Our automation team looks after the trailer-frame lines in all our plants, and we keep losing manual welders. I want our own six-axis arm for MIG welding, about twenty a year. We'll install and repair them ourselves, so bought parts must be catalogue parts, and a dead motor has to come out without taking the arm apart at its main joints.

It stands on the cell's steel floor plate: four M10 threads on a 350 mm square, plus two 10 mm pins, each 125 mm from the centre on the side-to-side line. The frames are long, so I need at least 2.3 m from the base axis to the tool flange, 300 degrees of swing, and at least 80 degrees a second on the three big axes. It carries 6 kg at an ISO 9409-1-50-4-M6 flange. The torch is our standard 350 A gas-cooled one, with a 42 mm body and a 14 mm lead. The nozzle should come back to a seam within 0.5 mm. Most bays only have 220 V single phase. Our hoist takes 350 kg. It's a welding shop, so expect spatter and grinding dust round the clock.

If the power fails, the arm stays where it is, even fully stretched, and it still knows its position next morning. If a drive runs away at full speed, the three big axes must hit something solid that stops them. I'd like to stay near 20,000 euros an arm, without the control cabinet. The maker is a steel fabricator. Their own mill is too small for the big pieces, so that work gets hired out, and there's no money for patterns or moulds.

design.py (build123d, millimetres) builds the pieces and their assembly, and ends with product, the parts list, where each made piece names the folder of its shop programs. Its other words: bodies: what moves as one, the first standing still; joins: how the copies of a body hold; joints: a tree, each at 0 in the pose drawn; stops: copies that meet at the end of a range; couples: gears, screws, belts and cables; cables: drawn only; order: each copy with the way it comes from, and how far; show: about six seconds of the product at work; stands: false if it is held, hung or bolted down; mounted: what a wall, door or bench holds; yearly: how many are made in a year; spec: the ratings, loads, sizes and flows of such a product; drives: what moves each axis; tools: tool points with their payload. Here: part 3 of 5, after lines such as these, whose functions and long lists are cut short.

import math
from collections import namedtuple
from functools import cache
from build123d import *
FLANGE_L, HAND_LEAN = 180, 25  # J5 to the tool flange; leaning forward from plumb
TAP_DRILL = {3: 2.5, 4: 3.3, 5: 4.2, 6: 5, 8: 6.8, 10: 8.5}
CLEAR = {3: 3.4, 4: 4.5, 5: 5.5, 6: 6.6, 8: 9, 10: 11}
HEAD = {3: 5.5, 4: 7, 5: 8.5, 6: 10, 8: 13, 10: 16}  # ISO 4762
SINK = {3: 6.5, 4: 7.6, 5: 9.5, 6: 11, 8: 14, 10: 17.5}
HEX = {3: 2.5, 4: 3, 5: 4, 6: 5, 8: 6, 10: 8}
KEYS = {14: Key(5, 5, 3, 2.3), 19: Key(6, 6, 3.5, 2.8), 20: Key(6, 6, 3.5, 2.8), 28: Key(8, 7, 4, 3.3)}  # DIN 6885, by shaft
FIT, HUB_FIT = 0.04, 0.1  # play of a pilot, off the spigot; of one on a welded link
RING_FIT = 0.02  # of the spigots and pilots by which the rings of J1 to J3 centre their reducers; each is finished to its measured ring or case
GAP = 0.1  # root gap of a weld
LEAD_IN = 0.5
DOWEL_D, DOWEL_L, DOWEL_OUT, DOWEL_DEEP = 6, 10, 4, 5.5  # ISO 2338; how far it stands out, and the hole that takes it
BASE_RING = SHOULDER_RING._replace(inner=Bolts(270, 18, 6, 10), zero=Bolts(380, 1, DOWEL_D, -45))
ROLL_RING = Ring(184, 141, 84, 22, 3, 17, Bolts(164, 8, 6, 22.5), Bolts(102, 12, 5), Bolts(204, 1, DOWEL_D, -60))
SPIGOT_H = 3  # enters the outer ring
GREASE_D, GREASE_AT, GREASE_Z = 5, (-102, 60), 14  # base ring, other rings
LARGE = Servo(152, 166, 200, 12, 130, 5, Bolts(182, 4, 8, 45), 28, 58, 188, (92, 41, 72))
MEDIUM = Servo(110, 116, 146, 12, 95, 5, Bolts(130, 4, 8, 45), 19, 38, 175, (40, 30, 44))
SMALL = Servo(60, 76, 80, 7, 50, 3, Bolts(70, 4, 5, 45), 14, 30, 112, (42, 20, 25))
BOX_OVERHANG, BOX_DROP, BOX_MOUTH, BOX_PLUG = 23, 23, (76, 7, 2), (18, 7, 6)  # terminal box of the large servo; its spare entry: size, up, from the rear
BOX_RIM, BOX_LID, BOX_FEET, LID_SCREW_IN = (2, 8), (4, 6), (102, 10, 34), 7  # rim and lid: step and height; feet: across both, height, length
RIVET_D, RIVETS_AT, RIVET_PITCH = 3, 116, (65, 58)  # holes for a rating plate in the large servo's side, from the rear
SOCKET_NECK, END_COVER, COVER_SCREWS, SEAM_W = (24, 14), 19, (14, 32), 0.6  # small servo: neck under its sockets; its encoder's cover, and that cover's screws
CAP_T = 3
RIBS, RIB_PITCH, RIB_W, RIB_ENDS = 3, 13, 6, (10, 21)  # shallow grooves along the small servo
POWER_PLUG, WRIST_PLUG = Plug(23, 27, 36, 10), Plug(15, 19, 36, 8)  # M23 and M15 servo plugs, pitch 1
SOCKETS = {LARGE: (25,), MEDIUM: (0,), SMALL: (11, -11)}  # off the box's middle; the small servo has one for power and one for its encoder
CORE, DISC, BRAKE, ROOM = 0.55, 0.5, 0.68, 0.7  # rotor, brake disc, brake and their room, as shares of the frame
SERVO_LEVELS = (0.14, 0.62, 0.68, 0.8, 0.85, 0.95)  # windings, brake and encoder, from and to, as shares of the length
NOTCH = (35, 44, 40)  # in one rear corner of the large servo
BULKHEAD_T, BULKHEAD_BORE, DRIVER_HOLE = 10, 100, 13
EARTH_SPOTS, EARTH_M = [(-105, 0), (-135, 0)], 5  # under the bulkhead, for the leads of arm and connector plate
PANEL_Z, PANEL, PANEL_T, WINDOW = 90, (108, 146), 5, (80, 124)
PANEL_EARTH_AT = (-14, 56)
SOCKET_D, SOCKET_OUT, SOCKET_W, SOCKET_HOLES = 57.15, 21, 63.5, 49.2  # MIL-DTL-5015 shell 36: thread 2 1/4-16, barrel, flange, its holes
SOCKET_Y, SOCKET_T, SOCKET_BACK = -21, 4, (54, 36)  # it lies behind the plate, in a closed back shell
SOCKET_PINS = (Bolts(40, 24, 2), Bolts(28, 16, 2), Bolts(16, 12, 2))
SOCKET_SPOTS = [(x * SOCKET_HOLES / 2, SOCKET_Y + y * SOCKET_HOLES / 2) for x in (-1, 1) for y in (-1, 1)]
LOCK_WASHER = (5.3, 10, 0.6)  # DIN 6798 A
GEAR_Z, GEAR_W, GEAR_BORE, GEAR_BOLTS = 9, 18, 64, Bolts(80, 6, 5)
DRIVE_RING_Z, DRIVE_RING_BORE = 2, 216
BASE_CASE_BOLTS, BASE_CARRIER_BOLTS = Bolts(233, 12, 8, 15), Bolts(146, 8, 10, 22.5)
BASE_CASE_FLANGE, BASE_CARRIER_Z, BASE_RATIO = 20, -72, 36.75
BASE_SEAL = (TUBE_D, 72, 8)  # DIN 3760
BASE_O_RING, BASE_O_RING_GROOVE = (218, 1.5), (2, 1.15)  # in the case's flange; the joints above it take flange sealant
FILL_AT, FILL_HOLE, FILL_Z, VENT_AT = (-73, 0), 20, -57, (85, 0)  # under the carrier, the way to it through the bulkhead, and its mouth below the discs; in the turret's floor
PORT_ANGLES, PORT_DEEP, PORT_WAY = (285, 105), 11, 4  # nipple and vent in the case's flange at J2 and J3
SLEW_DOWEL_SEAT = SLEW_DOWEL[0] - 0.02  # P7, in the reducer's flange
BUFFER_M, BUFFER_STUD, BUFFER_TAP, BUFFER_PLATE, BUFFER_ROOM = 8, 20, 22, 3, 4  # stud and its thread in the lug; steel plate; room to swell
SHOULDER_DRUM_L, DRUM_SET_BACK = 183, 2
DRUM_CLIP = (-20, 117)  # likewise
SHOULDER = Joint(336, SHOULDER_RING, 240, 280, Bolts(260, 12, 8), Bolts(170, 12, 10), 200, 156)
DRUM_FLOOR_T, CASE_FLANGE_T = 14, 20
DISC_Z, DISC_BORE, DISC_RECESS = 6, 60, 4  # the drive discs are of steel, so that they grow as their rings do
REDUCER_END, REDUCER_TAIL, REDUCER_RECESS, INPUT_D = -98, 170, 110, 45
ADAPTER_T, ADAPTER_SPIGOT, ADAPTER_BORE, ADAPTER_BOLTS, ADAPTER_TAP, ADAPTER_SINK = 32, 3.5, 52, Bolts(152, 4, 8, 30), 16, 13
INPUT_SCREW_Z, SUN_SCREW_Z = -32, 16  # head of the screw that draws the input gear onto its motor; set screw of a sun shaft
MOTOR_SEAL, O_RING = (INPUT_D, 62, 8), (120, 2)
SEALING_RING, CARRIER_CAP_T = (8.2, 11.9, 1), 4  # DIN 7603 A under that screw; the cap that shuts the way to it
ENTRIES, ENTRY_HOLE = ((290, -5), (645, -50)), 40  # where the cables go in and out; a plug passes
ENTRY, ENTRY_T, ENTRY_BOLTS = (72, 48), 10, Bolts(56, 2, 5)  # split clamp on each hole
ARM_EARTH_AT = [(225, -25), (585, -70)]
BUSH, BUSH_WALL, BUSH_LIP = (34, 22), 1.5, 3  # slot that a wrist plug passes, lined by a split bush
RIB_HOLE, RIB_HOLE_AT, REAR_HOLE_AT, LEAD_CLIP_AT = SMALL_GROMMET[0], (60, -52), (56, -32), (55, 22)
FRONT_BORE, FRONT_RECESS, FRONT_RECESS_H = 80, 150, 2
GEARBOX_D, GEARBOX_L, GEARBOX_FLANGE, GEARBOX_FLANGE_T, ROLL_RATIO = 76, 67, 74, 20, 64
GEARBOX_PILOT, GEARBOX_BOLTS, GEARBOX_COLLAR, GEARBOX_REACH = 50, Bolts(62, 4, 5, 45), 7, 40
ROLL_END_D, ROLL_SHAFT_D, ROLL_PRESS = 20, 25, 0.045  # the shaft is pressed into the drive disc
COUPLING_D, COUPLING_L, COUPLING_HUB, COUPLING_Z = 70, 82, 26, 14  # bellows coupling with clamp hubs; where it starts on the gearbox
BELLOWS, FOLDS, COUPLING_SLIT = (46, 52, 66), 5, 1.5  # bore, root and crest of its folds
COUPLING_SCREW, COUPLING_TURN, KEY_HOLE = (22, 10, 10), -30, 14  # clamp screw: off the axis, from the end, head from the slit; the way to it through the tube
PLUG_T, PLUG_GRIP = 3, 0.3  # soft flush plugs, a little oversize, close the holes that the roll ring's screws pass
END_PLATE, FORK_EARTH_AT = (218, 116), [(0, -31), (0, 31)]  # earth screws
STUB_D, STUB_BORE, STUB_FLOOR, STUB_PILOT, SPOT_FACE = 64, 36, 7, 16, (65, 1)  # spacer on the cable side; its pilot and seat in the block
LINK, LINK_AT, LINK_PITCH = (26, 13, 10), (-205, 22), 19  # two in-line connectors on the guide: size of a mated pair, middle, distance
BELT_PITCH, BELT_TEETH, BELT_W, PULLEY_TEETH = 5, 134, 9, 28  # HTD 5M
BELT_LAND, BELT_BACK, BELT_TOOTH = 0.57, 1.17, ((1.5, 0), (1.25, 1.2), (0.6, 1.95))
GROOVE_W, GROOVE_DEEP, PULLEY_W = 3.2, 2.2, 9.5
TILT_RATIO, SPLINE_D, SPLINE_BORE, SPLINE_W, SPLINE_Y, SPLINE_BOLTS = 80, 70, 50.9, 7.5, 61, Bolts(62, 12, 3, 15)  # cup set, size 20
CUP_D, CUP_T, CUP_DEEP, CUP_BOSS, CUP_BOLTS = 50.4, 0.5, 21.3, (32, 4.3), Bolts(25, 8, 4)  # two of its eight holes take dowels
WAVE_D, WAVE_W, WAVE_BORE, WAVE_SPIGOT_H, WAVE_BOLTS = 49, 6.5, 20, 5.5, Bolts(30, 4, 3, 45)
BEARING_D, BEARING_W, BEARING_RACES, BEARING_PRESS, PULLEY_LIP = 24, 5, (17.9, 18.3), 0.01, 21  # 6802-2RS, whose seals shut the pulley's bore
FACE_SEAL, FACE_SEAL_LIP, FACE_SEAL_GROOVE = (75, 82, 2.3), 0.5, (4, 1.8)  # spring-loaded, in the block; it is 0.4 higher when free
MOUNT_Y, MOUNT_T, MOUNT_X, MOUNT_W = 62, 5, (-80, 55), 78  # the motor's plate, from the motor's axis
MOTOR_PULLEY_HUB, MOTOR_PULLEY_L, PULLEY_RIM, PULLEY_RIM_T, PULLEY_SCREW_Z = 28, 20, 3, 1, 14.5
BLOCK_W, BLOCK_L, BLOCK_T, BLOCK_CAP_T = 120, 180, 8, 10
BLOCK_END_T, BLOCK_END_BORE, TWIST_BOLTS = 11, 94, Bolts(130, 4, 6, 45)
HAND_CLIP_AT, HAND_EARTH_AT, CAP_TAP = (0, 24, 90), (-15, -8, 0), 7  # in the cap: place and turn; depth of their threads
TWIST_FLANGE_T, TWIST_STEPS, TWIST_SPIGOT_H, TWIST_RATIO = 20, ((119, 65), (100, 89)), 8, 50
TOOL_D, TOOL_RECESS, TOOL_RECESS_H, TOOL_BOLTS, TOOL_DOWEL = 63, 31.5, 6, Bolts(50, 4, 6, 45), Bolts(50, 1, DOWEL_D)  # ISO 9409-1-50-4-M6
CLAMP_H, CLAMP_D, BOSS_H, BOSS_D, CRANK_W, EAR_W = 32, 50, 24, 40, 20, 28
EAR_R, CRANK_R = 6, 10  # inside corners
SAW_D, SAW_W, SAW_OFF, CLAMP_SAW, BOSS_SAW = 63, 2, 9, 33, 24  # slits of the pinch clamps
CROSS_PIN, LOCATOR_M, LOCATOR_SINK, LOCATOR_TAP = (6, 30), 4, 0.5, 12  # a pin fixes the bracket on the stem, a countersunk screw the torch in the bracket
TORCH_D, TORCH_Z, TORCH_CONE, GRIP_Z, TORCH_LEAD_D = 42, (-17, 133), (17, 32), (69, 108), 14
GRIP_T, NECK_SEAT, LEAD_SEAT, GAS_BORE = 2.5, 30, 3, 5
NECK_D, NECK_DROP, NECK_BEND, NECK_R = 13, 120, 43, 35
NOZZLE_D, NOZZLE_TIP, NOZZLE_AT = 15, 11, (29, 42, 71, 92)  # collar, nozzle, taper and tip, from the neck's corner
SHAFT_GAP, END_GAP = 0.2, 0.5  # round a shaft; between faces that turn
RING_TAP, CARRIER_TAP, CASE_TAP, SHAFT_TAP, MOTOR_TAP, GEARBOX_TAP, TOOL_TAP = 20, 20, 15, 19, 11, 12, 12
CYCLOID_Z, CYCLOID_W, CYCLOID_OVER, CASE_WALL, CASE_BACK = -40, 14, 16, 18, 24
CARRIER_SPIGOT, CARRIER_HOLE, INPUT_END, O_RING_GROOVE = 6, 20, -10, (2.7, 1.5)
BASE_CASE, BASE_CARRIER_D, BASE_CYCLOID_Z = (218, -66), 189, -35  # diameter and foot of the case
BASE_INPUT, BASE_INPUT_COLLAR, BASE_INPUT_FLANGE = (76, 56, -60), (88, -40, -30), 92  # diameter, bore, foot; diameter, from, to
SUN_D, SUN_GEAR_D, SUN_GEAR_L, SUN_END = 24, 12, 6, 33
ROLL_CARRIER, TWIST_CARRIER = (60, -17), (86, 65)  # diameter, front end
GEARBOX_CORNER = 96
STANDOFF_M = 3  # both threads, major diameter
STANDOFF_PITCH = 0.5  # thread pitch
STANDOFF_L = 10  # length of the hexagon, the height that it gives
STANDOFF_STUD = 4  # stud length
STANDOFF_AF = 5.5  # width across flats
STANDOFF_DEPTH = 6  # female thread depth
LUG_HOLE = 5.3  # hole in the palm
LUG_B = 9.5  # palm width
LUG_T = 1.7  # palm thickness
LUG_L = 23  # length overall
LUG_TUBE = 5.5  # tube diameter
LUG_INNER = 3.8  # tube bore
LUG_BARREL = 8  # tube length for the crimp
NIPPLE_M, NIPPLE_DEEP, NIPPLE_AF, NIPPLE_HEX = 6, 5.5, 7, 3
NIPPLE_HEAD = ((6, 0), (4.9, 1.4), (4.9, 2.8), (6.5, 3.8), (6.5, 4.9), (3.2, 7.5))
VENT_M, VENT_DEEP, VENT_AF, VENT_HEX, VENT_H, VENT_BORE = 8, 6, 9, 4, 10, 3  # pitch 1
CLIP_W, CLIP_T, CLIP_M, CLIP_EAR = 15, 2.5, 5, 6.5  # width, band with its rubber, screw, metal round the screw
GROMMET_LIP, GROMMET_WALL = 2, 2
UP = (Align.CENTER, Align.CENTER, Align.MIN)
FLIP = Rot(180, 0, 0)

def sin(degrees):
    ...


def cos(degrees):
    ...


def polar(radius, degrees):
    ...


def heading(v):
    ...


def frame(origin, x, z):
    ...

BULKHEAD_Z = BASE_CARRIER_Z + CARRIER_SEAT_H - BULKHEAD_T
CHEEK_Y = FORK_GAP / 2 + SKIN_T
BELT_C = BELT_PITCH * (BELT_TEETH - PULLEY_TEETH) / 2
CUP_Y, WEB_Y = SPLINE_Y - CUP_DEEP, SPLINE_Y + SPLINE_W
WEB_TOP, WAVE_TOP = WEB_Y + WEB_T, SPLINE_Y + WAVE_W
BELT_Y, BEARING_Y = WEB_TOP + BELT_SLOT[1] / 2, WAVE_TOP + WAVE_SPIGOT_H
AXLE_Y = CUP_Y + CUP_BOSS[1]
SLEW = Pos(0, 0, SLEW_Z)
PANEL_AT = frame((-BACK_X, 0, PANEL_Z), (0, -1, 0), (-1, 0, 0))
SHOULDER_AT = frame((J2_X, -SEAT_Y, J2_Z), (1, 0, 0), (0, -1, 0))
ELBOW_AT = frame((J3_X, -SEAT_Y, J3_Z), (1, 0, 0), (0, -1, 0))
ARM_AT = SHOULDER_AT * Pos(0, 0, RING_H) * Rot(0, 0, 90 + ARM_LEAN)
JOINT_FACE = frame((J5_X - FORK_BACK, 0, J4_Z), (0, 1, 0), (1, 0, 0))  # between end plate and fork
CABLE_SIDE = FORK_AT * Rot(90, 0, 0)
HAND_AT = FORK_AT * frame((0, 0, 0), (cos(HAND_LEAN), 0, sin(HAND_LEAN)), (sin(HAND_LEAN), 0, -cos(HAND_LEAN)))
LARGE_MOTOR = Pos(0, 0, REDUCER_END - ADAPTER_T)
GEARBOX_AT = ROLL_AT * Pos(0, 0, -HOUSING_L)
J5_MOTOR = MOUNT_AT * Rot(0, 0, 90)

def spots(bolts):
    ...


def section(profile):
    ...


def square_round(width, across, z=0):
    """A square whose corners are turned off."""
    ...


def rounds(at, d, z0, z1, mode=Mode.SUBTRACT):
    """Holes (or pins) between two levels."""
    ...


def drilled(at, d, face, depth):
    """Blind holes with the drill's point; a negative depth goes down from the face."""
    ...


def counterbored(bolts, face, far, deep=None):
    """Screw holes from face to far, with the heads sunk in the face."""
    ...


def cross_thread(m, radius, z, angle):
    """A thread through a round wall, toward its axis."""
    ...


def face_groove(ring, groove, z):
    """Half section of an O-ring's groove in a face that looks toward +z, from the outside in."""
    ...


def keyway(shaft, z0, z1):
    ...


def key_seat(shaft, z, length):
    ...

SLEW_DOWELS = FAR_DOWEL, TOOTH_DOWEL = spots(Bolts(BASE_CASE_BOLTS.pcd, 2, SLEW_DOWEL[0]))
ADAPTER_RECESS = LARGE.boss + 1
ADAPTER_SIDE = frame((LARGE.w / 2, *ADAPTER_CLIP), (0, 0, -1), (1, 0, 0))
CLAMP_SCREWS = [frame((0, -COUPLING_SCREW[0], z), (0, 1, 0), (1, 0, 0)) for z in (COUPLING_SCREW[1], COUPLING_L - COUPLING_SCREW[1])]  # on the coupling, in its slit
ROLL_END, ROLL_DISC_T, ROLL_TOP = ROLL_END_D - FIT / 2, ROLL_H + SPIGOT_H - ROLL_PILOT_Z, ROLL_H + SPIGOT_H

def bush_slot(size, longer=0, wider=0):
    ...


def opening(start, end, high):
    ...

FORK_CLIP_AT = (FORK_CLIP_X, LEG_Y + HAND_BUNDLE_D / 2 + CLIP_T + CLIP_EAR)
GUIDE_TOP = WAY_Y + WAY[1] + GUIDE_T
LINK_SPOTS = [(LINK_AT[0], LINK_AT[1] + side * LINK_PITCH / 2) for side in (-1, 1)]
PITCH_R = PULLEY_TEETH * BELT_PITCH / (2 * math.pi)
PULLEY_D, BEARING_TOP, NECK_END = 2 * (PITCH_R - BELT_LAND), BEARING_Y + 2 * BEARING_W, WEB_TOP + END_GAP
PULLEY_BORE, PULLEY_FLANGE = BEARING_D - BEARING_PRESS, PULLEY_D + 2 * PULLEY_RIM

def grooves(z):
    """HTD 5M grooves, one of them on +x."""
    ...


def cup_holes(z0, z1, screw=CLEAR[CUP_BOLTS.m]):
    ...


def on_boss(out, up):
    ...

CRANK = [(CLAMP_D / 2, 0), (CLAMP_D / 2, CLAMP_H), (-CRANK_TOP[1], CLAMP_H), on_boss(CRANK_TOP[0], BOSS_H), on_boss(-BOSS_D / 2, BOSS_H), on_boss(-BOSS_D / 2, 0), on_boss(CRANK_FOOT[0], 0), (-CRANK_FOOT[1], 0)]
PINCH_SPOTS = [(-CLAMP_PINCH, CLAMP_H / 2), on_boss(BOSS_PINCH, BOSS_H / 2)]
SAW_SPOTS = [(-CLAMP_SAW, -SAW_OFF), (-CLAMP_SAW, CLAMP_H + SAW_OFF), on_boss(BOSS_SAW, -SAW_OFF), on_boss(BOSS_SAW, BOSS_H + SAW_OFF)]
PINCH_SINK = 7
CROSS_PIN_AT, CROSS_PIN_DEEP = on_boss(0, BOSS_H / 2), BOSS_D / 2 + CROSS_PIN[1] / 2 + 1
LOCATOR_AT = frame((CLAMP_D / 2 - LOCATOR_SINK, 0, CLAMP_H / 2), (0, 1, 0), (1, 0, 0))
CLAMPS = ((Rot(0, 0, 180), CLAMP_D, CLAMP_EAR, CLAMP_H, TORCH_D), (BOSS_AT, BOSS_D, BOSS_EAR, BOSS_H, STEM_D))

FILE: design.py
def clamp_plan(d, ear):
    """A round clamp with its ears, which point to +x."""
    with BuildSketch() as plan:
        Circle(d / 2)
        Rectangle(ear, EAR_W, align=(Align.MIN, Align.CENTER))
        fillet(plan.vertices().filter_by(lambda v: 0 < v.X < d / 2 and v.Y), EAR_R)
    return plan.sketch


def crank_outline(corners):
    with BuildSketch() as side:
        Polygon(*corners, align=None)
        fillet([side.vertices().sort_by_distance(CRANK[k])[0] for k in (2, 6)], CRANK_R)
    return side.sketch

def make_torch_bracket():
    with BuildPart() as bracket:
        extrude(Plane.XZ * crank_outline([(0, 0), (0, CLAMP_H), *CRANK[2:4], on_boss(0, BOSS_H), on_boss(0, 0), *CRANK[6:]]), amount=CRANK_W / 2, both=True)
        for at, d, ear, high, bore in CLAMPS:
            extrude(at * clamp_plan(d, ear), amount=high)
            with Locations(at):
                Cylinder(bore / 2, high, align=UP, mode=Mode.SUBTRACT)
        Cone(TORCH_D / 2 + LEAD_IN, TORCH_D / 2, LEAD_IN, align=UP, mode=Mode.SUBTRACT)  # lead-in for the torch
        with Locations(LOCATOR_AT * Pos(0, 0, LOCATOR_SINK)):
            CounterSinkHole(CLEAR[LOCATOR_M] / 2, 1.12 * LOCATOR_M + LOCATOR_SINK, CLAMP_D / 4, counter_sink_angle=90)
        with Locations(Plane.XZ):  # slits, pinch screws and cross pin
            drilled([CROSS_PIN_AT], CROSS_PIN[0], -BOSS_D / 2, CROSS_PIN_DEEP)
            rounds(SAW_SPOTS, SAW_D, -SAW_W / 2, SAW_W / 2)
            rounds(PINCH_SPOTS, 6, 0, CLAMP_D)
            rounds(PINCH_SPOTS, CLEAR[6], 0, -CLAMP_D)
            rounds(PINCH_SPOTS, SINK[6], PINCH_SINK - EAR_W / 2, -CLAMP_D)
    return bracket.part


# ---- Bought: crossed roller rings
def rollers(ring, play):
    """The row of rollers, drawn as a ridge on the inner ring."""
    middle, size = (ring.low + ring.top) / 2, (ring.top - ring.low) / 6
    return [(ring.race - 1 + 2 * play, middle - size), (ring.race - 1 + 2 * size + 2 * play, middle), (ring.race - 1 + 2 * play, middle + size)]


@cache
def make_outer_ring(ring, from_below=False):
    with BuildPart() as race:
        revolve(section([(ring.race, 0, LEAD_IN), (ring.od, 0, LEAD_IN), (ring.od, ring.high, LEAD_IN), (ring.race, ring.high), *rollers(ring, 0.5)[::-1]]), Axis.Z)
        if ring is ROLL_RING:
            revolve(section([(ring.race, 0.5 - FRONT_RECESS_H), (FRONT_RECESS - FIT, 0.5 - FRONT_RECESS_H, LEAD_IN), (FRONT_RECESS - FIT, 1), (ring.race, 1)]), Axis.Z)
        if from_below:
            rounds(spots(ring.outer), ring.outer.m, 0, RING_TAP)
        else:
            counterbored(ring.outer, ring.high, 0)
        if ring.high > GREASE_Z * 1.8:
            with Locations(*radial(Location(), ring.od / 2, GREASE_Z, GREASE_AT[not from_below])):
                Cylinder(GREASE_D / 2, 8, mode=Mode.SUBTRACT)
    return race.part


@cache
def make_inner_ring(ring, sunk_in=None, deep=None):
    with BuildPart() as race:
        revolve(section([(ring.bore, ring.low, LEAD_IN), (ring.race - 1, ring.low), *rollers(ring, 0), (ring.race - 1, ring.top), (ring.bore, ring.top, LEAD_IN)]), Axis.Z)
        if sunk_in is None:
            rounds(spots(ring.inner), ring.inner.m, ring.low, ring.top)
        else:
            counterbored(ring.inner, sunk_in, ring.low + ring.top - sunk_in, deep)
    return race.part


# ---- Bought: servos; the flange's face lies on z = 0, the shaft points to +z, the plug box to +y
def servo_levels(servo):
    return [-servo.length * share for share in SERVO_LEVELS]


def servo_body(servo, z):
    with BuildSketch(Plane.XY.offset(z)) as body:
        add(square_round(servo.w, servo.round))
        if servo is SMALL:  # flutes down to the screws
            with Locations(*spots(servo.bolts)):
                Circle(SINK[servo.bolts.m] / 2 + 0.25, mode=Mode.SUBTRACT)
    return body.sketch


def corner_notch(servo):
    if servo is LARGE:
        with Locations((NOTCH[0], -NOTCH[1], -servo.length)):
            Box(servo.w, servo.w, NOTCH[2], align=(Align.MIN, Align.MAX, Align.MIN), mode=Mode.SUBTRACT)


def sunk_heads(face, aside):
    """Heads of a bought unit's own M3 screws, each in a shallow well."""
    for shift in aside:
        at = Pos(shift) * face
        with BuildSketch(at) as well:
            Circle(HEAD[3] / 2 + SEAM_W)
            Circle(HEAD[3] / 2, mode=Mode.SUBTRACT)
            RegularPolygon(HEX[3] / 2, 6, major_radius=False)
        extrude(well.sketch, amount=-HEX[3] / 2, mode=Mode.SUBTRACT)


@cache
def make_servo_stator(servo):
    z, end = servo_levels(servo), CAP_T - servo.length
    with BuildPart() as stator:
        extrude(square_round(servo.w, servo.corner), amount=-servo.flange)
        extrude(servo_body(servo, -servo.flange), amount=end + servo.flange)
        revolve(section([(0, 0), (servo.pilot - FIT, 0), (servo.pilot - FIT, servo.boss, LEAD_IN), (0, servo.boss)]), Axis.Z)
        for d, z0, z1 in ((servo.shaft + SHAFT_GAP, end, servo.boss), (CORE * servo.w + 1, z[0] + 1, z[1] - 1), (ROOM * servo.w, z[2], end)):
            rounds([(0, 0)], d, z0, z1)
        rounds(spots(servo.bolts), CLEAR[servo.bolts.m], 0, -servo.flange)
        corner_notch(servo)
        if servo is SMALL:
            with Locations((0, 0, RIB_ENDS[1] - servo.length)), PolarLocations(servo.w / 2, 4), GridLocations(0, RIB_PITCH, 1, RIBS):
                Box(1, RIB_W, servo.length - sum(RIB_ENDS), align=UP, mode=Mode.SUBTRACT)
            with BuildSketch(Plane.XY.offset(END_COVER - servo.length)):
                Circle(servo.corner / 2)
                add(square_round(servo.w - 2 * SEAM_W, servo.round - 2 * SEAM_W), mode=Mode.SUBTRACT)
            extrude(amount=SEAM_W, mode=Mode.SUBTRACT)
            for angle in (0, 180):
                sunk_heads(radial(Location(), servo.w / 2, COVER_SCREWS[0] - servo.length, angle)[0], [Vector(0, side * COVER_SCREWS[1] / 2) for side in (-1, 1)])
        if servo is LARGE:
            with Locations(frame((servo.w / 2, 0, RIVETS_AT - servo.length), (0, 0, 1), (1, 0, 0))), GridLocations(*RIVET_PITCH, 2, 2):
                Hole(RIVET_D / 2, RIVET_D)
    return stator.part


@cache
def make_servo_rotor(servo):
    z, d, core, disc = servo_levels(servo), servo.shaft - FIT / 2, CORE * servo.w, DISC * servo.w
    middle = (z[2] + z[3]) / 2
    brake_disc = [(d, middle - 1.5), (disc, middle - 1.5), (disc, middle + 1.5), (d, middle + 1.5)]
    magnets = [(d, z[1]), (core, z[1]), (core, z[0]), (d, z[0])]
    with BuildPart() as rotor:
        revolve(section([(0, z[5] + 2), (d, z[5] + 2), *brake_disc, *magnets, (d, servo.reach, LEAD_IN), (0, servo.reach)]), Axis.Z)
        extrude(key_seat(servo.shaft, 0.6 * servo.reach, 0.65 * servo.reach), amount=KEYS[servo.shaft].h)
        if servo is LARGE:
            rounds([(0, 0)], 8, servo.reach, servo.reach - SHAFT_TAP)  # M8, DIN 332
    return rotor.part


@cache
def make_servo_brake(servo):
    z, d, bore, slot = servo_levels(servo), BRAKE * servo.w, servo.shaft + 2, DISC * servo.w + 1
    middle = (z[2] + z[3]) / 2
    with BuildPart() as brake:
        revolve(section([(bore, z[3]), (d, z[3]), (d, z[2]), (bore, z[2]), (bore, middle + 1.7), (slot, middle + 1.7), (slot, middle - 1.7), (bore, middle - 1.7)]), Axis.Z)
    return brake.part


@cache
def make_servo_encoder(servo):
    z, d, bore = servo_levels(servo), servo.shaft + 22, servo.shaft + 1
    with BuildPart() as encoder:
        revolve(section([(0, z[5]), (d, z[5], 1), (d, z[3]), (d - 6, z[3]), (d - 6, z[4]), (bore, z[4]), (bore, z[5] + 1.5), (0, z[5] + 1.5)]), Axis.Z)
    return encoder.part


def plug_of(servo):
    return WRIST_PLUG if servo is SMALL else POWER_PLUG


def sockets_of(servo):
    """Feet of the sockets, on the box's face toward the flange."""
    _, high, long = servo.box
    return [Pos(aside, servo.w / 2 + high / 2, long - servo.length) for aside in SOCKETS[servo]]


def box_plan(servo, y, inset=0):
    """A plug box from above. Its face toward the flange stays where it is."""
    wide, _, long = servo.box
    with BuildSketch(Plane.XZ.offset(-y)) as plan:
        with Locations((0, long - servo.length)):
            RectangleRounded(wide - 2 * inset, long + BOX_OVERHANG * (servo is LARGE) - inset, wide / 14, align=(Align.CENTER, Align.MAX))
    return plan.sketch


def terminal_box(servo):
    (wide, high, long), (step, rim), (inset, lid), foot = servo.box, BOX_RIM, BOX_LID, servo.w / 2 - BOX_DROP
    rear, lid_y = -servo.length - BOX_OVERHANG, servo.w / 2 + high - lid
    screws_at = [Vector(side * (wide / 2 - LID_SCREW_IN), 0, z) for side in (-1, 1) for z in (rear + LID_SCREW_IN, long - servo.length - LID_SCREW_IN)]
    with BuildPart() as box:
        extrude(box_plan(servo, lid_y, inset), amount=-lid)
        fillet(box.faces().sort_by(Axis.Y)[-1].edges(), lid - 1)
        with Locations(*[Pos(0, lid_y) * Pos(spot) * Rot(-90, 0, 0) for spot in screws_at]):
            Cylinder(LID_SCREW_IN, lid, align=UP, mode=Mode.SUBTRACT)
        extrude(box_plan(servo, lid_y), amount=rim)
        extrude(box_plan(servo, foot, step), amount=foot - lid_y)
        sunk_heads(Pos(0, lid_y) * Rot(-90, 0, 0), screws_at)
        with Locations((0, servo.w / 2 - step, long - servo.length - inset)):
            Box(*BOX_FEET, align=(Align.CENTER, Align.MAX, Align.MAX))
        extrude(servo_body(servo, -servo.length), amount=servo.length, mode=Mode.SUBTRACT)
        with Locations((0, foot + 1, rear + step)):
            Box(*BOX_MOUTH, align=(Align.CENTER, Align.MIN, Align.MIN), mode=Mode.SUBTRACT)
        with Locations(Pos(wide / 2, servo.w / 2 + BOX_PLUG[1], BOX_PLUG[2] - servo.length) * Rot(0, 90, 0)):
            Hole(BOX_PLUG[0] / 2, BOX_PLUG[0] / 2)
    return box.part


def twin_socket_housing(servo):
    wide, high, long = servo.box
    with BuildPart() as housing:
        with BuildSketch(Plane.XY.offset(-servo.length)):
            with Locations((0, servo.w / 2 + high / 2)):
                SlotOverall(wide - 1, high - 1)
        extrude(amount=long)
        chamfer(housing.faces().sort_by(Axis.Z)[0].edges(), CAP_T)
        with Locations((0, servo.w / 2, -servo.length)):
            Box(SOCKET_NECK[0], high / 2, SOCKET_NECK[1], align=(Align.CENTER, Align.MIN, Align.MIN))
    return housing.part


@cache
def make_servo_cap(servo):
    plug = plug_of(servo)
    with BuildPart() as cap:
        if servo is MEDIUM:
            extrude(box_plan(servo, servo.w / 2), amount=-servo.box[1])
        else:
            add(terminal_box(servo) if servo is LARGE else twin_socket_housing(servo))
        extrude(servo_body(servo, -servo.length), amount=CAP_T)
        corner_notch(servo)
        with Locations(*sockets_of(servo)):  # threaded, with a key
            Cylinder(plug.m / 2, plug.on, align=UP)
            Cylinder(plug.m / 2 - 2, plug.on, align=UP, mode=Mode.SUBTRACT)
            with Locations((0, plug.m / 2 - 2)):
                Box(1.5, 2, plug.on, align=UP)
    return cap.part


@cache
def make_plug(plug):
    nut, neck = [(plug.m, 0), (plug.d, 0, LEAD_IN), (plug.d, 1.5 * plug.on, LEAD_IN)], plug.d - 3
    with BuildPart() as shell:
        revolve(section([*nut, (neck, 1.5 * plug.on), (neck, plug.length, 1.5), (0, plug.length), (0, 1), (plug.m - 4.4, 1), (plug.m - 4.4, plug.on), (plug.m, plug.on)]), Axis.Z)
        with Locations((0, plug.m / 2 - 2.4)):
            Box(1.9, 1.6, plug.on, align=UP, mode=Mode.SUBTRACT)  # way for the socket's key
    return shell.part


# ---- Bought: reducers; their teeth are not drawn
def keyed_bore(shaft, z0, z1):
    rounds([(0, 0)], shaft, z0, z1)
    keyway(shaft, z0, z1)


def collar(d, outside, z0, z1):
    return [(d, z0), (outside, z0), (outside, z1), (d, z1)]


def cycloid_discs(d, z):
    """Two discs side by side on the carrier."""
    return collar(d, d + CYCLOID_OVER, z - CYCLOID_W, z - 1) + collar(d, d + CYCLOID_OVER, z + 1, z + CYCLOID_W)


def pin_ring(d, z):
    """Their room in the case."""
    return collar(d, d + CYCLOID_OVER, z + CYCLOID_W + 1, z - CYCLOID_W - 1)


def grease_ports(joint):
    """Inlet and vent, between the case's screws: place and thread."""
    return [(tuple(polar(joint.case.pcd / 2, angle))[:2], m) for angle, m in zip(PORT_ANGLES, (NIPPLE_M, VENT_M))]


def make_reducer_case(joint):
    d, room, flange, end = joint.pilot - RING_FIT, joint.pilot - 2 * CASE_WALL, -DRUM_FLOOR_T - CASE_FLANGE_T, REDUCER_END
    bore, groove = INPUT_D + SHAFT_GAP, (O_RING[0], O_RING[0] + 2 * O_RING_GROOVE[0])
    back = [
        (bore, end + ADAPTER_SPIGOT + END_GAP), (REDUCER_RECESS, end + ADAPTER_SPIGOT + END_GAP), (REDUCER_RECESS, end, LEAD_IN),
        (groove[0], end), (groove[0], end + O_RING_GROOVE[1]), (groove[1], end + O_RING_GROOVE[1]), (groove[1], end),
    ]
    outside = [
        (REDUCER_TAIL, end, 1), (REDUCER_TAIL, end + CASE_WALL), (d + 1, end + CASE_WALL), (d + 1, flange),
        (joint.flange, flange, 1), (joint.flange, -DRUM_FLOOR_T, 1), (d, -DRUM_FLOOR_T), (d, 0, 1),
    ]
    with BuildPart() as case:
        revolve(section([*back, *outside, (room, 0), *pin_ring(room, CYCLOID_Z), (room, end + CASE_BACK), (bore, end + CASE_BACK)]), Axis.Z)
        rounds(spots(joint.case), CLEAR[joint.case.m], flange, -DRUM_FLOOR_T)
        rounds(spots(ADAPTER_BOLTS), ADAPTER_BOLTS.m, end, end + CASE_TAP)
        for (spot, m), angle in zip(grease_ports(joint), PORT_ANGLES):
            rounds([spot], m, flange, flange + PORT_DEEP)
            with Locations(*radial(Location(), 0, flange + PORT_DEEP - PORT_WAY / 2 - 0.5, angle)):
                Cylinder(PORT_WAY / 2, joint.case.pcd / 2, align=UP, mode=Mode.SUBTRACT)
    return case.part


def make_reducer_carrier(joint):
    d, end, top = joint.pilot - 2 * CASE_WALL - 1, REDUCER_END + CASE_BACK + 1, DISC_Z + CARRIER_SPIGOT
    spigot = [(DISC_BORE - RING_FIT, DISC_Z), (DISC_BORE - RING_FIT, top, 1), (CARRIER_HOLE, top), (CARRIER_HOLE, INPUT_END + 1)]
    with BuildPart() as carrier:
        revolve(section([(INPUT_D + 1, end), (d, end), *cycloid_discs(d, CYCLOID_Z), (d, DISC_Z, 1), *spigot, (INPUT_D + 1, INPUT_END + 1)]), Axis.Z)
        rounds(spots(joint.carrier), joint.carrier.m, DISC_Z, DISC_Z - CARRIER_TAP)
    return carrier.part


@cache
def make_reducer_input():
    motor = REDUCER_END - ADAPTER_T
    start = motor + ADAPTER_RECESS
    with BuildPart() as gear:
        revolve(section([(CLEAR[8], start), (INPUT_D, start, 1), (INPUT_D, INPUT_END, 1), (SINK[8], INPUT_END), (SINK[8], INPUT_SCREW_Z), (CLEAR[8], INPUT_SCREW_Z)]), Axis.Z)
        keyed_bore(LARGE.shaft, motor, motor + LARGE.reach)
    return gear.part


def make_base_reducer_case():
    (d, foot), room, flange, pilot = BASE_CASE, BASE_CARRIER_D + 1, DRIVE_RING_Z - BASE_CASE_FLANGE, DRIVE_RING_BORE - RING_FIT
    outside = [
        (d, foot, 1), (d, flange), (BASE_RING.bore - 2, flange, 1), (BASE_RING.bore - 2, DRIVE_RING_Z, 1),
        *face_groove(BASE_O_RING, BASE_O_RING_GROOVE, DRIVE_RING_Z), (pilot, DRIVE_RING_Z), (pilot, DRIVE_RING_Z + SPIGOT_H, 1),
    ]
    with BuildPart() as case:
        revolve(section([(room, foot), *outside, (room + CASE_WALL, DRIVE_RING_Z + SPIGOT_H), (room + CASE_WALL, 0), (room, 0), *pin_ring(room, BASE_CYCLOID_Z)]), Axis.Z)
        rounds(spots(BASE_CASE_BOLTS), CLEAR[BASE_CASE_BOLTS.m], flange, DRIVE_RING_Z)
        rounds(SLEW_DOWELS, SLEW_DOWEL_SEAT, flange, DRIVE_RING_Z)
    return case.part


def make_base_reducer_carrier():
    (shaft, bore, end), (wide, low, high), foot = BASE_INPUT, BASE_INPUT_COLLAR, BASE_CARRIER_Z - CARRIER_SPIGOT
    pilot, seal = BULKHEAD_BORE - RING_FIT, foot + BASE_SEAL[2]
    outside = [(BASE_SEAL[1], foot, LEAD_IN), (pilot, foot, 1), (pilot, BASE_CARRIER_Z), (BASE_CARRIER_D, BASE_CARRIER_Z, 1), *cycloid_discs(BASE_CARRIER_D, BASE_CYCLOID_Z), (BASE_CARRIER_D, 0)]
    inside = [(shaft + SHAFT_GAP, 0), *collar(shaft + SHAFT_GAP, wide + SHAFT_GAP, high + GAP, low - GAP), (shaft + SHAFT_GAP, end), (bore, end), (bore, seal), (BASE_SEAL[1], seal)]
    with BuildPart() as carrier:
        revolve(section(outside + inside), Axis.Z)
        rounds(spots(BASE_CARRIER_BOLTS), BASE_CARRIER_BOLTS.m, BASE_CARRIER_Z, BASE_CARRIER_Z + CARRIER_TAP)
        rounds([FILL_AT], NIPPLE_M, BASE_CARRIER_Z, BASE_CARRIER_Z + PORT_DEEP)
        rounds([FILL_AT], TAP_DRILL[NIPPLE_M], BASE_CARRIER_Z, FILL_Z + PORT_WAY)
        with Locations(*radial(Location(), Vector(FILL_AT).length, FILL_Z, heading(Vector(FILL_AT)))):
            Cylinder(PORT_WAY / 2, BASE_CARRIER_D / 2, align=UP, mode=Mode.SUBTRACT)
    return carrier.part


def make_base_reducer_input():
    (d, bore, end), top = BASE_INPUT, GEAR_Z + CARRIER_SPIGOT
    flange = [(d, END_GAP), (BASE_INPUT_FLANGE, END_GAP), (BASE_INPUT_FLANGE, GEAR_Z), (GEAR_BORE - FIT, GEAR_Z), (GEAR_BORE - FIT, top, LEAD_IN)]
    with BuildPart() as shaft:
        revolve(section([(bore, end + END_GAP), (d, end + END_GAP), *collar(d, *BASE_INPUT_COLLAR), *flange, (bore, top)]), Axis.Z)
        rounds(spots(GEAR_BOLTS), GEAR_BOLTS.m, GEAR_Z, END_GAP)
    return shaft.part


ROLL_FACE, TWIST_FACE = -GEARBOX_L - GEARBOX_FLANGE_T, -TWIST_SPIGOT_H  # where the motors sit
TOOL_FACE = FLANGE_L - BLOCK_L / 2


def gearbox_inside(face, carrier, neck, front, turn=0):
    """The motor's pilot and threads, the room for sun shaft, carrier and output, and the way in to the set screw."""
    rounds([(0, 0)], SMALL.pilot, face, face + SMALL.boss + END_GAP)
    rounds([(0, 0)], SUN_D + SHAFT_GAP, face, face + SUN_END + END_GAP)
    rounds([(0, 0)], carrier[0] + 1, face + SUN_END + END_GAP, carrier[1])
    rounds([(0, 0)], neck + SHAFT_GAP, carrier[1], front)
    rounds(spots(SMALL.bolts), SMALL.bolts.m, face, face + MOTOR_TAP)
    with Locations(*radial(Location(), 0, face + SUN_SCREW_Z, 90 + turn)):
        Cylinder(CLEAR[4] / 2, BLOCK_W, align=UP, mode=Mode.SUBTRACT)


def gear_carrier(face, carrier, neck):
    """An output's half section, from the room for the sun gear to the neck."""
    (d, front), back, bore = carrier, face + SUN_END + 2 * END_GAP, SUN_GEAR_D + SHAFT_GAP
    return [(0, back + SUN_GEAR_L - END_GAP), (bore, back + SUN_GEAR_L - END_GAP), (bore, back), (d, back), (d, front - END_GAP), (neck, front - END_GAP)]


@cache
def make_sun_shaft():
    start, end = SMALL.boss + 1, SUN_END + SUN_GEAR_L
    with BuildPart() as sun:
        revolve(section([(0, start), (SUN_D, start, LEAD_IN), (SUN_D, SUN_END), (SUN_GEAR_D, SUN_END), (SUN_GEAR_D, end), (0, end)]), Axis.Z)
        keyed_bore(SMALL.shaft, start, SMALL.reach + 1)
        with Locations(*radial(Location(), 0, SUN_SCREW_Z, 90)):
            Cylinder(4 / 2, SUN_D, align=UP, mode=Mode.SUBTRACT)  # M4 set screw
    return sun.part


def make_roll_gearbox_case():
    pilot = GEARBOX_PILOT - FIT
    with BuildPart() as case:
        revolve(section([(0, -GEARBOX_L), (GEARBOX_D, -GEARBOX_L), (GEARBOX_D, 0, LEAD_IN), (pilot, 0), (pilot, SPIGOT_H, LEAD_IN), (0, SPIGOT_H)]), Axis.Z)
        extrude(square_round(GEARBOX_FLANGE, GEARBOX_CORNER, -GEARBOX_L), amount=-GEARBOX_FLANGE_T)
        gearbox_inside(ROLL_FACE, ROLL_CARRIER, ROLL_SHAFT_D, SPIGOT_H)
        rounds(spots(GEARBOX_BOLTS), GEARBOX_BOLTS.m, 0, -GEARBOX_TAP)
    return case.part


def make_roll_gearbox_output():
    shaft = [(ROLL_SHAFT_D, GEARBOX_COLLAR), (ROLL_END, GEARBOX_COLLAR), (ROLL_END, GEARBOX_REACH, LEAD_IN), (0, GEARBOX_REACH)]
    with BuildPart() as output:
        revolve(section([*gear_carrier(ROLL_FACE, ROLL_CARRIER, ROLL_SHAFT_D), *shaft]), Axis.Z)
    return output.part


def make_roll_coupling():
    (bore, root, crest), (_, from_end, head) = BELLOWS, COUPLING_SCREW
    fold, jaw = (COUPLING_L - 2 * COUPLING_HUB) / (2 * FOLDS + 1), 2 * from_end
    folds = [p for k in range(FOLDS) for p in collar(root, crest, COUPLING_HUB + (2 * k + 1) * fold, COUPLING_HUB + (2 * k + 2) * fold)]
    outside = [(COUPLING_D, 0, 1), (COUPLING_D, COUPLING_HUB), (root, COUPLING_HUB), *folds, (root, COUPLING_L - COUPLING_HUB), (COUPLING_D, COUPLING_L - COUPLING_HUB), (COUPLING_D, COUPLING_L, 1)]
    with BuildPart() as coupling:
        revolve(section([(ROLL_END_D, 0, 1), *outside, (ROLL_END_D, COUPLING_L, 1), *collar(ROLL_END_D, bore, COUPLING_L - COUPLING_HUB, COUPLING_HUB)]), Axis.Z)
        for end in (Location(), Pos(0, 0, COUPLING_L) * Rot(0, 180, 0)):  # each hub is slit to its bore, and cut free half way round
            with Locations(end):
                Box(COUPLING_SLIT, COUPLING_D, jaw, align=(Align.CENTER, Align.MAX, Align.MIN), mode=Mode.SUBTRACT)
            with Locations(end * Pos(0, 0, jaw)):
                Box(COUPLING_D, COUPLING_D, COUPLING_SLIT, align=(Align.CENTER, Align.MAX, Align.MIN), mode=Mode.SUBTRACT)
        with Locations(*CLAMP_SCREWS):
            rounds([(0, 0)], 8, 0, -COUPLING_D)  # M8
            rounds([(0, 0)], CLEAR[8], 0, head)
            rounds([(0, 0)], SINK[8], head, COUPLING_D)
    return coupling.part


def make_tilt_circular_spline():
    with BuildPart() as spline:
        revolve(section([(SPLINE_BORE, SPLINE_Y), (SPLINE_D - RING_FIT, SPLINE_Y, 0.3), (SPLINE_D - RING_FIT, WEB_Y, 0.3), (SPLINE_BORE, WEB_Y)]), Axis.Z)
        rounds(spots(SPLINE_BOLTS), SPLINE_BOLTS.m, SPLINE_Y, WEB_Y)
    return spline.part


def make_tilt_flexspline():
    boss, floor, inside = CUP_BOSS[0], CUP_Y + 1.5, CUP_D - 2 * CUP_T
    with BuildPart() as cup:
        revolve(section([
            (STUB_PILOT, CUP_Y), (boss, CUP_Y), (boss, floor), (CUP_D, floor), (CUP_D, WEB_Y - END_GAP),
            (inside, WEB_Y - END_GAP), (inside, floor + CUP_T), (boss, floor + CUP_T), (boss, AXLE_Y), (STUB_PILOT, AXLE_Y),
        ]), Axis.Z)
        cup_holes(CUP_Y, AXLE_Y)
    return cup.part


def make_tilt_wave_generator():
    spigot = PULLEY_BORE - RING_FIT
    with BuildPart() as generator:
        revolve(section([(WAVE_BORE, SPLINE_Y), (WAVE_D, SPLINE_Y, LEAD_IN), (WAVE_D, WAVE_TOP), (spigot, WAVE_TOP), (spigot, BEARING_Y, 0.3), (WAVE_BORE, BEARING_Y)]), Axis.Z)
        rounds(spots(WAVE_BOLTS), WAVE_BOLTS.m, SPLINE_Y, WAVE_TOP)
    return generator.part


def make_twist_gearhead_case():
    ((wide, step), (narrow, end)), pilot = TWIST_STEPS, BLOCK_END_BORE - FIT
    with BuildPart() as case:
        revolve(section([(0, TWIST_FACE), (pilot, TWIST_FACE, LEAD_IN), (pilot, 0), (wide, 0), (wide, step, 1), (narrow, step), (narrow, end, LEAD_IN), (0, end)]), Axis.Z)
        Box(BLOCK_W, BLOCK_W, TWIST_FLANGE_T, align=UP)
        gearbox_inside(TWIST_FACE, TWIST_CARRIER, TOOL_D, end, 90)
        counterbored(TWIST_BOLTS, TWIST_FLANGE_T, 0)
    return case.part


def make_twist_gearhead_output():  # ISO 9409-1-50-4-M6
    floor = TOOL_FACE - TOOL_RECESS_H
    with BuildPart() as output:
        revolve(section([*gear_carrier(TWIST_FACE, TWIST_CARRIER, TOOL_D), (TOOL_D, TOOL_FACE, LEAD_IN), (TOOL_RECESS, TOOL_FACE, LEAD_IN), (TOOL_RECESS, floor), (0, floor)]), Axis.Z)
        rounds(spots(TOOL_BOLTS), TOOL_BOLTS.m, TOOL_FACE, TOOL_FACE - TOOL_TAP)
        rounds(spots(TOOL_DOWEL), DOWEL_D, TOOL_FACE, TOOL_FACE - DOWEL_L + DOWEL_OUT)
    return output.part


# ---- Bought: belt, pulley and its bearings
def make_motor_pulley():
    rim, t, top = PULLEY_FLANGE, PULLEY_RIM_T, 2 * PULLEY_RIM_T + PULLEY_W
    with BuildPart() as pulley:
        revolve(section([(0, 0), (rim, 0), *collar(rim, PULLEY_D, t, top - t), (rim, top), (MOTOR_PULLEY_HUB, top), (MOTOR_PULLEY_HUB, MOTOR_PULLEY_L, LEAD_IN), (0, MOTOR_PULLEY_L)]), Axis.Z)
        extrude(grooves(t), amount=PULLEY_W, mode=Mode.SUBTRACT)
        keyed_bore(SMALL.shaft, 0, MOTOR_PULLEY_L)
        cross_thread(4, MOTOR_PULLEY_HUB / 2, PULLEY_SCREW_Z, 90)  # set screw
    return pulley.part


def make_tilt_belt():
    quarter, outside = PITCH_R * math.pi / 2, PITCH_R + BELT_BACK

    def on_belt(s, out):  # s along the pitch line from the far side of the tilt pulley
        s = (s + BELT_PITCH * BELT_TEETH / 2) % (BELT_PITCH * BELT_TEETH) - BELT_PITCH * BELT_TEETH / 2
        run = min(max(abs(s) - quarter, 0), BELT_C)
        p = polar(PITCH_R + out, math.degrees((abs(s) - run) / PITCH_R))
        return p.X - run, math.copysign(p.Y, s)

    ridge = [(-x, y) for x, y in BELT_TOOTH] + list(BELT_TOOTH[::-1])
    with BuildPart() as belt:
        with BuildSketch():
            with Locations((-BELT_C / 2, 0)):
                SlotCenterToCenter(BELT_C, 2 * outside)
            Polygon(*[on_belt(k * BELT_PITCH + x, 0.05 - BELT_LAND - y) for k in range(BELT_TEETH) for x, y in ridge], align=None, mode=Mode.SUBTRACT)
        extrude(amount=BELT_W)
    return belt.part


@cache
def make_bearing_ring(bore, d):
    with BuildPart() as race:
        revolve(section(collar(bore, d, 0, BEARING_W)), Axis.Z)
    return race.part

# ---- Bought: MIG torch
def make_torch_body():
    (foot, top), d, (cone, nose) = TORCH_Z, TORCH_D - FIT, TORCH_CONE
    inside = [(TORCH_LEAD_D + 1, top), (TORCH_LEAD_D + 1, top - LEAD_SEAT), (GAS_BORE, top - LEAD_SEAT), (GAS_BORE, foot + NECK_SEAT), (NECK_D, foot + NECK_SEAT)]
    with BuildPart() as body:
        revolve(section([(NECK_D, foot), (d, foot, 3), *collar(d, d - 2 * GRIP_T, *GRIP_Z), (d, top - cone), (nose, top), *inside]), Axis.Z)
        with Locations(LOCATOR_AT):
            rounds([(0, 0)], LOCATOR_M, 0, -LOCATOR_TAP)
    return body.part


def make_torch_sleeve():
    d = TORCH_D - FIT
    with BuildPart() as sleeve:
        revolve(section(collar(d - 2 * GRIP_T, d, *GRIP_Z)), Axis.Z)
    return sleeve.part


def make_torch_neck():
    start = TORCH_Z[0] + NECK_SEAT
    with BuildPart() as neck:
        with BuildLine():
            FilletPolyline((0, 0, start), (0, 0, -NECK_DROP), (-NOZZLE_AT[1] * sin(NECK_BEND), 0, -NECK_DROP - NOZZLE_AT[1] * cos(NECK_BEND)), radius=NECK_R)
        with BuildSketch(Plane.XY.offset(start)):
            Circle(NECK_D / 2)
            Circle(GAS_BORE / 2, mode=Mode.SUBTRACT)  # wire and gas
        sweep()
    return neck.part


def make_torch_collar():
    start, end = NOZZLE_AT[:2]
    with BuildPart() as collar:
        revolve(section([(NECK_D, start), (NOZZLE_D, start, LEAD_IN), (NOZZLE_D, end), (NECK_D, end)]), Axis.Z)
    return collar.part


def make_torch_nozzle():
    _, start, taper, tip = NOZZLE_AT
    with BuildPart() as nozzle:
        revolve(section([(NOZZLE_D - 3, start), (NOZZLE_D, start), (NOZZLE_D, taper), (NOZZLE_TIP, tip), (NOZZLE_TIP - 2, tip), (NOZZLE_D - 3, taper)]), Axis.Z)
    return nozzle.part


def make_contact_tip():
    _, start, taper, tip = NOZZLE_AT
    with BuildPart() as contact:
        revolve(section([(5, start), (9, start), (9, start + 18), (6, start + 20), (6, tip - 6), (4, tip - 1), (1.2, tip - 1), (1.2, start + 18), (5, start + 15)]), Axis.Z)
        with Locations(Pos(0, 0, start + 10) * Rot(90, 0, 0)):
            Cylinder(1, 10, mode=Mode.SUBTRACT)  # gas holes
    return contact.part


# ---- Bought: small parts
def hex_socket(z, across, deep):
    with BuildSketch(Plane.XY.offset(z)) as socket:
        RegularPolygon(across / 2, 6, major_radius=False)
    extrude(socket.sketch, amount=-deep, mode=Mode.SUBTRACT)


@cache
def make_screw(standard, m, length):
    tip = [(0, -length), (m, -length, min(0.12 * m, 0.6))]
    head, top, key = {
        "ISO4762": ([(m, 0), (HEAD[m], 0), (HEAD[m], m, m / 10)], m, HEX[m]),
        "ISO10642": ([(m, -0.62 * m), (2.24 * m, 0)], 0, m - 2),
        "ISO4026": ([(m, 0)], 0, m / 2),
    }[standard]
    with BuildPart() as screw:
        revolve(section([*tip, *head, (0, top)]), Axis.Z)
        hex_socket(top, key, 0.5 * m)
    return screw.part


@cache
def make_dowel(d=DOWEL_D, length=DOWEL_L):
    with BuildPart() as pin:
        revolve(section([(0, 0), (d, 0, d / 10), (d, length, d / 10), (0, length)]), Axis.Z)
    return pin.part


@cache
def make_grease_nipple():
    head = [(d, NIPPLE_HEX + z) for d, z in NIPPLE_HEAD]
    top = head[-1][1]
    with BuildPart() as nipple:
        revolve(section([(0, -NIPPLE_DEEP), (NIPPLE_M, -NIPPLE_DEEP, 0.6), *head, (0, top)]), Axis.Z)
        with BuildSketch():
            RegularPolygon(NIPPLE_AF / 2, 6, major_radius=False, rotation=30)
        extrude(amount=NIPPLE_HEX)
        rounds([(0, 0)], 2, top - 0.5, top)
        with Locations((0, 0, top - 0.9)):
            Sphere(0.9)  # the ball that closes it
        rounds([(0, 0)], 2.5, -NIPPLE_DEEP, NIPPLE_HEX)
    return nipple.part


@cache
def make_vent_plug():
    with BuildPart() as plug:
        revolve(section([(0, -VENT_DEEP), (VENT_M, -VENT_DEEP, 0.6), (VENT_M, VENT_H, 1), (0, VENT_H)]), Axis.Z)
        with BuildSketch():
            RegularPolygon(VENT_AF / 2, 6, major_radius=False)
        extrude(amount=VENT_HEX)
        rounds([(0, 0)], VENT_BORE, -VENT_DEEP, VENT_HEX)  # up to its valve
        with Locations(Plane.XZ):
            rounds([(0, (VENT_HEX + VENT_H) / 2)], VENT_BORE / 2, -VENT_M, VENT_M)  # outlets under its hood
    return plug.part


@cache
def make_buffer(stop):
    with BuildPart() as buffer:
        revolve(section([(0, BUFFER_PLATE), (stop.d, BUFFER_PLATE), (stop.d, stop.length), (0, stop.length)]), Axis.Z)
        fillet(buffer.edges().sort_by(Axis.Z)[-1], BUFFER_PLATE)
    return buffer.part


@cache
def make_buffer_plate(stop):
    with BuildPart() as plate:
        revolve(section([(0, -BUFFER_STUD), (BUFFER_M, -BUFFER_STUD, 0.6), (BUFFER_M, 0), (stop.d, 0), (stop.d, BUFFER_PLATE), (0, BUFFER_PLATE)]), Axis.Z)
    return plate.part


@cache
def make_link():
    """Plug and socket, mated, with the latch on top."""
    long, wide, high = LINK
    with BuildPart() as pair:
        Box(long, wide, high, align=UP)
        with BuildSketch(Plane.YZ.offset(long / 4)):
            with Locations((0, high / 2)):
                Rectangle(wide, high)
                Rectangle(wide - 2 * SEAM_W, high - 2 * SEAM_W, mode=Mode.SUBTRACT)
        extrude(amount=SEAM_W, mode=Mode.SUBTRACT)
        with Locations((long / 4, 0, high)):
            Box(long / 3, wide / 4, high / 8, align=UP)
    return pair.part


@cache
def make_hole_plug():
    d = SINK[ROLL_RING.outer.m] + PLUG_GRIP
    with BuildPart() as plug:
        revolve(section([(0, 0), (d, 0), (d, -PLUG_T, LEAD_IN), (d - 3, -PLUG_T), (d - 3, -1), (0, -1)]), Axis.Z)
    return plug.part


@cache
def make_slot_bush(size, t):
    """Its lip lies under z = 0; the other end is flush with the wall."""
    with BuildPart() as bush:
        extrude(bush_slot(size), amount=t)
        extrude(bush_slot(size, BUSH_LIP), amount=-GROMMET_LIP)
        extrude(bush_slot(size, -BUSH_WALL, -BUSH_WALL), amount=t, both=True, mode=Mode.SUBTRACT)
    return bush.part


@cache
def make_lip_seal(d, outside, wide):
    with BuildPart() as seal:
        revolve(section([(d + 4, 0), (outside, 0, LEAD_IN), (outside, wide, LEAD_IN), (outside - 4, wide), (outside - 4, 2.2), (d + 5, 2.2), (d + 5, wide - 0.5), (d + 3, wide - 0.5), (d, wide - 2.2), (d + 3, 2.2)]), Axis.Z)
    return seal.part


def make_face_seal():
    """As it sits; its lips open toward the grease."""
    (bore, d, high), lip = FACE_SEAL, FACE_SEAL_LIP
    with BuildPart() as seal:
        revolve(section([*collar(bore, d, 0, high), *collar(bore, d - 4 * lip, high - lip, lip)]), Axis.Z)
    return seal.part


@cache
def make_o_ring(bore, cord):
    with BuildPart() as ring:
        Torus((bore + cord) / 2, cord / 2)
    return ring.part


@cache
def make_grommet(size, t):
    (hole, bore, rim), lip = size, GROMMET_LIP
    with BuildPart() as grommet:
        revolve(section([(bore, -lip, LEAD_IN), (rim, -lip, LEAD_IN), *collar(rim, hole, 0, t), (rim, t + lip, LEAD_IN), (bore, t + lip, LEAD_IN)]), Axis.Z)
    return grommet.part


def make_wall_grommet(d, t, long, wide):
    """A grommet as it sits in the +x side of a round wall."""
    def opening(by):
        with BuildSketch(Plane.YZ) as shape:
            SlotOverall(long + 2 * by, wide + 2 * by, rotation=90) if long > wide else Circle(wide / 2 + by)
        return shape.sketch

    with BuildPart() as wall:
        revolve(section(collar(d - 2 * t, d, -long, long)), Axis.Z)
        extrude(opening(0), amount=d, mode=Mode.SUBTRACT)
    with BuildPart() as grommet:
        revolve(section(collar(d - 2 * (t + GROMMET_LIP), d + 2 * GROMMET_LIP, -long, long)), Axis.Z)
        extrude(opening(GROMMET_LIP), amount=d, mode=Mode.INTERSECT)
        extrude(opening(-GROMMET_WALL), amount=d, mode=Mode.SUBTRACT)
        add(wall.part, mode=Mode.SUBTRACT)
    return grommet.part


def clip_middle(d):
    """Middle of a clip's loop, from its screw's foot; the cable runs along y."""
    return Vector(d / 2 + CLIP_T + CLIP_EAR, 0, d / 2 + CLIP_T)


@cache
def make_cable_clip(d):
    middle = clip_middle(d)
    with BuildPart() as clip:
        with BuildSketch(Plane.XZ):
            Polygon((-CLIP_EAR, 0), (middle.X, 0), (middle.X, CLIP_T), (-CLIP_EAR, CLIP_T), align=None)
            with Locations((middle.X, middle.Z)):
                Circle(middle.Z)
                Circle(d / 2, mode=Mode.SUBTRACT)
        extrude(amount=CLIP_W / 2, both=True)
        rounds([(0, 0)], CLEAR[CLIP_M], 0, CLIP_T)
    return clip.part


@cache
def make_entry_clamp(bore, wall):
    with BuildPart() as clamp:
        with BuildSketch():
            RectangleRounded(*ENTRY, 8)
            Circle(bore / 2, mode=Mode.SUBTRACT)
        extrude(amount=ENTRY_T)
        chamfer(clamp.faces().sort_by(Axis.Z)[-1].edges(), 1.5)
        revolve(section([(bore, 0), (ENTRY_HOLE - 0.6, 0), (ENTRY_HOLE - 0.6, -wall, LEAD_IN), (bore, -wall, 2)]), Axis.Z)  # lines the hole
        rounds(spots(ENTRY_BOLTS), CLEAR[ENTRY_BOLTS.m], 0, ENTRY_T)
    return clamp.part


@cache
def make_flat_ring(bore, d, t):
    with BuildPart() as ring:
        revolve(section(collar(bore, d, 0, t)), Axis.Z)
    return ring.part


@cache
def make_carrier_cap():
    with BuildPart() as cap:
        revolve(section([(0, 0), (CARRIER_HOLE, 0), (CARRIER_HOLE, -CARRIER_CAP_T, LEAD_IN), (CARRIER_HOLE - 3, -CARRIER_CAP_T), (CARRIER_HOLE - 3, -1.5), (0, -1.5)]), Axis.Z)
    return cap.part


@cache
def make_lock_washer():
    bore, d, t = LOCK_WASHER
    with BuildPart() as washer:
        with BuildSketch():
            Circle(d / 2)
            Circle(bore / 2, mode=Mode.SUBTRACT)
            with PolarLocations(d / 2, 11):
                Rectangle(2.4, 0.6, mode=Mode.SUBTRACT)
        extrude(amount=t)
    return washer.part


def make_socket():
    (back, deep), bore, floor = SOCKET_BACK, SOCKET_D - 6, PANEL_T
    with BuildPart() as socket:
        revolve(section([(0, -deep), (back, -deep, 3), (back, 0), (SOCKET_D, 0), (SOCKET_D, SOCKET_OUT, 1), (bore, SOCKET_OUT), (bore, floor), (0, floor)]), Axis.Z)
        with BuildSketch():
            RectangleRounded(SOCKET_W, SOCKET_W, 5)
        extrude(amount=-SOCKET_T)
        rounds([(x, y - SOCKET_Y) for x, y in SOCKET_SPOTS], 4, 0, -SOCKET_T)  # M4
        for pins in SOCKET_PINS:
            rounds(spots(pins), pins.m, floor, SOCKET_OUT - 5, Mode.ADD)
        with Locations((0, bore / 2, floor)):
            Box(3, 3, SOCKET_OUT - floor, align=UP)  # keys the plug
    return socket.part


@cache
def make_standoff():
    up, down = (Align.CENTER, Align.CENTER, Align.MIN), (Align.CENTER, Align.CENTER, Align.MAX)
    with BuildPart() as standoff:
        Cylinder(0.59 * STANDOFF_AF, STANDOFF_L, align=up)
        chamfer(standoff.edges().filter_by(GeomType.CIRCLE), 0.08 * STANDOFF_AF)  # turned ends, which cut the hexagon's corners
        with BuildSketch():
            RegularPolygon(STANDOFF_AF / 2, 6, major_radius=False, rotation=30)
        extrude(amount=STANDOFF_L, mode=Mode.INTERSECT)
        with Locations((0, 0, STANDOFF_L)):
            Cylinder(STANDOFF_M / 2, STANDOFF_DEPTH, align=down, mode=Mode.SUBTRACT)  # female thread, at its major diameter
        Cylinder(STANDOFF_M / 2 - 0.65 * STANDOFF_PITCH, 1.5 * STANDOFF_PITCH, align=down)  # undercut
        with Locations((0, 0, -1.5 * STANDOFF_PITCH)):
            Cylinder(STANDOFF_M / 2, STANDOFF_STUD - 1.5 * STANDOFF_PITCH, align=down)  # stud
        chamfer(standoff.edges().group_by(Axis.Z)[0], 0.6 * STANDOFF_PITCH)
    return standoff.part


@cache
def make_ring_terminal():
    end = LUG_L - LUG_B / 2
    with BuildPart() as lug:
        with BuildSketch():
            Circle(LUG_B / 2)
            with Locations((LUG_B / 4, 0)):
                Rectangle(LUG_B / 2 + 0.2, LUG_B)
            Circle(LUG_HOLE / 2, mode=Mode.SUBTRACT)
        extrude(amount=LUG_T)
        with BuildSketch(Plane.YZ.offset(LUG_B / 2)):  # the flat palm opens into the tube
            with Locations((0, LUG_T / 2)):
                RectangleRounded(LUG_B, LUG_T, 0.2 * LUG_T)
        with BuildSketch(Plane.YZ.offset(end - LUG_BARREL)):
            with Locations((0, LUG_TUBE / 2)):
                RectangleRounded(LUG_TUBE, LUG_TUBE, LUG_TUBE / 2 - 0.02)  # as good as round
        loft()
        with BuildSketch(Plane.YZ.offset(end - LUG_BARREL)):
            with Locations((0, LUG_TUBE / 2)):
                Circle(LUG_TUBE / 2)
        extrude(amount=LUG_BARREL)
        with BuildSketch(Plane.YZ.offset(end)):
            with Locations((0, LUG_TUBE / 2)):
                Circle(LUG_INNER / 2)
        extrude(amount=-LUG_BARREL, mode=Mode.SUBTRACT)
        with Locations((end - LUG_BARREL + 1.3, 0, LUG_TUBE)):
            Cylinder(0.8, LUG_TUBE, mode=Mode.SUBTRACT)  # to see that the wire is home
    return lug.part


# ---- Where the small parts go
def places(at, points, z, way=1):
    """Screws or pins at level z of a frame; way -1 turns their heads toward -z."""
    return [at * Pos(x, y, z) * (FLIP if way < 0 else Rot()) for x, y in points]


def radial(at, radius, z, angle):
    return [at * Plane(polar(radius, angle) + Vector(0, 0, z), z_dir=polar(1, angle)).location]


def on_wall(angle, z):
    return Pos(0, 0, z) * Rot(0, 0, angle)


def seated(bolts):
    return bolts.m + 0.5


Screws = namedtuple("Screws", "m length body places standard", defaults=["ISO4762"])
MOTOR_PULLEY_AT = J5_MOTOR * Pos(0, 0, BELT_Y - PULLEY_W / 2 - PULLEY_RIM_T - MOUNT_Y)  # set by a depth gauge from the plate
DRUM_AT = Pos(0, 0, -DRUM_SET_BACK) * frame((0, 0, 0), (0, 1, 0), (0, 0, -1))
HAND_CLIP_PLACE, HAND_EARTH_PLACE = [HAND_AT * Pos(x, y, BLOCK_CAP_T - BLOCK_L / 2) * Rot(0, 0, turn) for x, y, turn in (HAND_CLIP_AT, HAND_EARTH_AT)]
EARTH_PLACES = [
    *[SLEW * Pos(*spot, BULKHEAD_Z) * Rot(0, 0, turn) * FLIP for spot, turn in zip(EARTH_SPOTS, (90, -90))],
    *[ARM_AT * Pos(*spot) * Rot(0, 0, 90) * FLIP for spot in ARM_EARTH_AT], PANEL_AT * Pos(*PANEL_EARTH_AT) * FLIP,
    *[JOINT_FACE * Pos(*spot) * Rot(0, 0, 180) for spot in FORK_EARTH_AT], HAND_EARTH_PLACE,
]
EARTH_HEADS = [place * Pos(0, 0, LUG_T + LOCK_WASHER[2]) for place in EARTH_PLACES]
CLIP_PLACES = [
    SHOULDER_AT * DRUM_AT * frame(polar(SHOULDER.drum / 2, DRUM_CLIP[0]) + Vector(0, 0, DRUM_CLIP[1]), (0, 0, -1), polar(1, DRUM_CLIP[0])),
    ELBOW_AT * LARGE_MOTOR * ADAPTER_SIDE,
]
LEAD_CLIP_PLACE = GEARBOX_AT * Pos(*LEAD_CLIP_AT) * FLIP
FORK_CLIP_PLACE = CABLE_SIDE * Pos(*FORK_CLIP_AT, CHEEK_Y) * Rot(0, 0, -90)
LINK_PLACES = places(CABLE_SIDE, LINK_SPOTS, GUIDE_TOP)
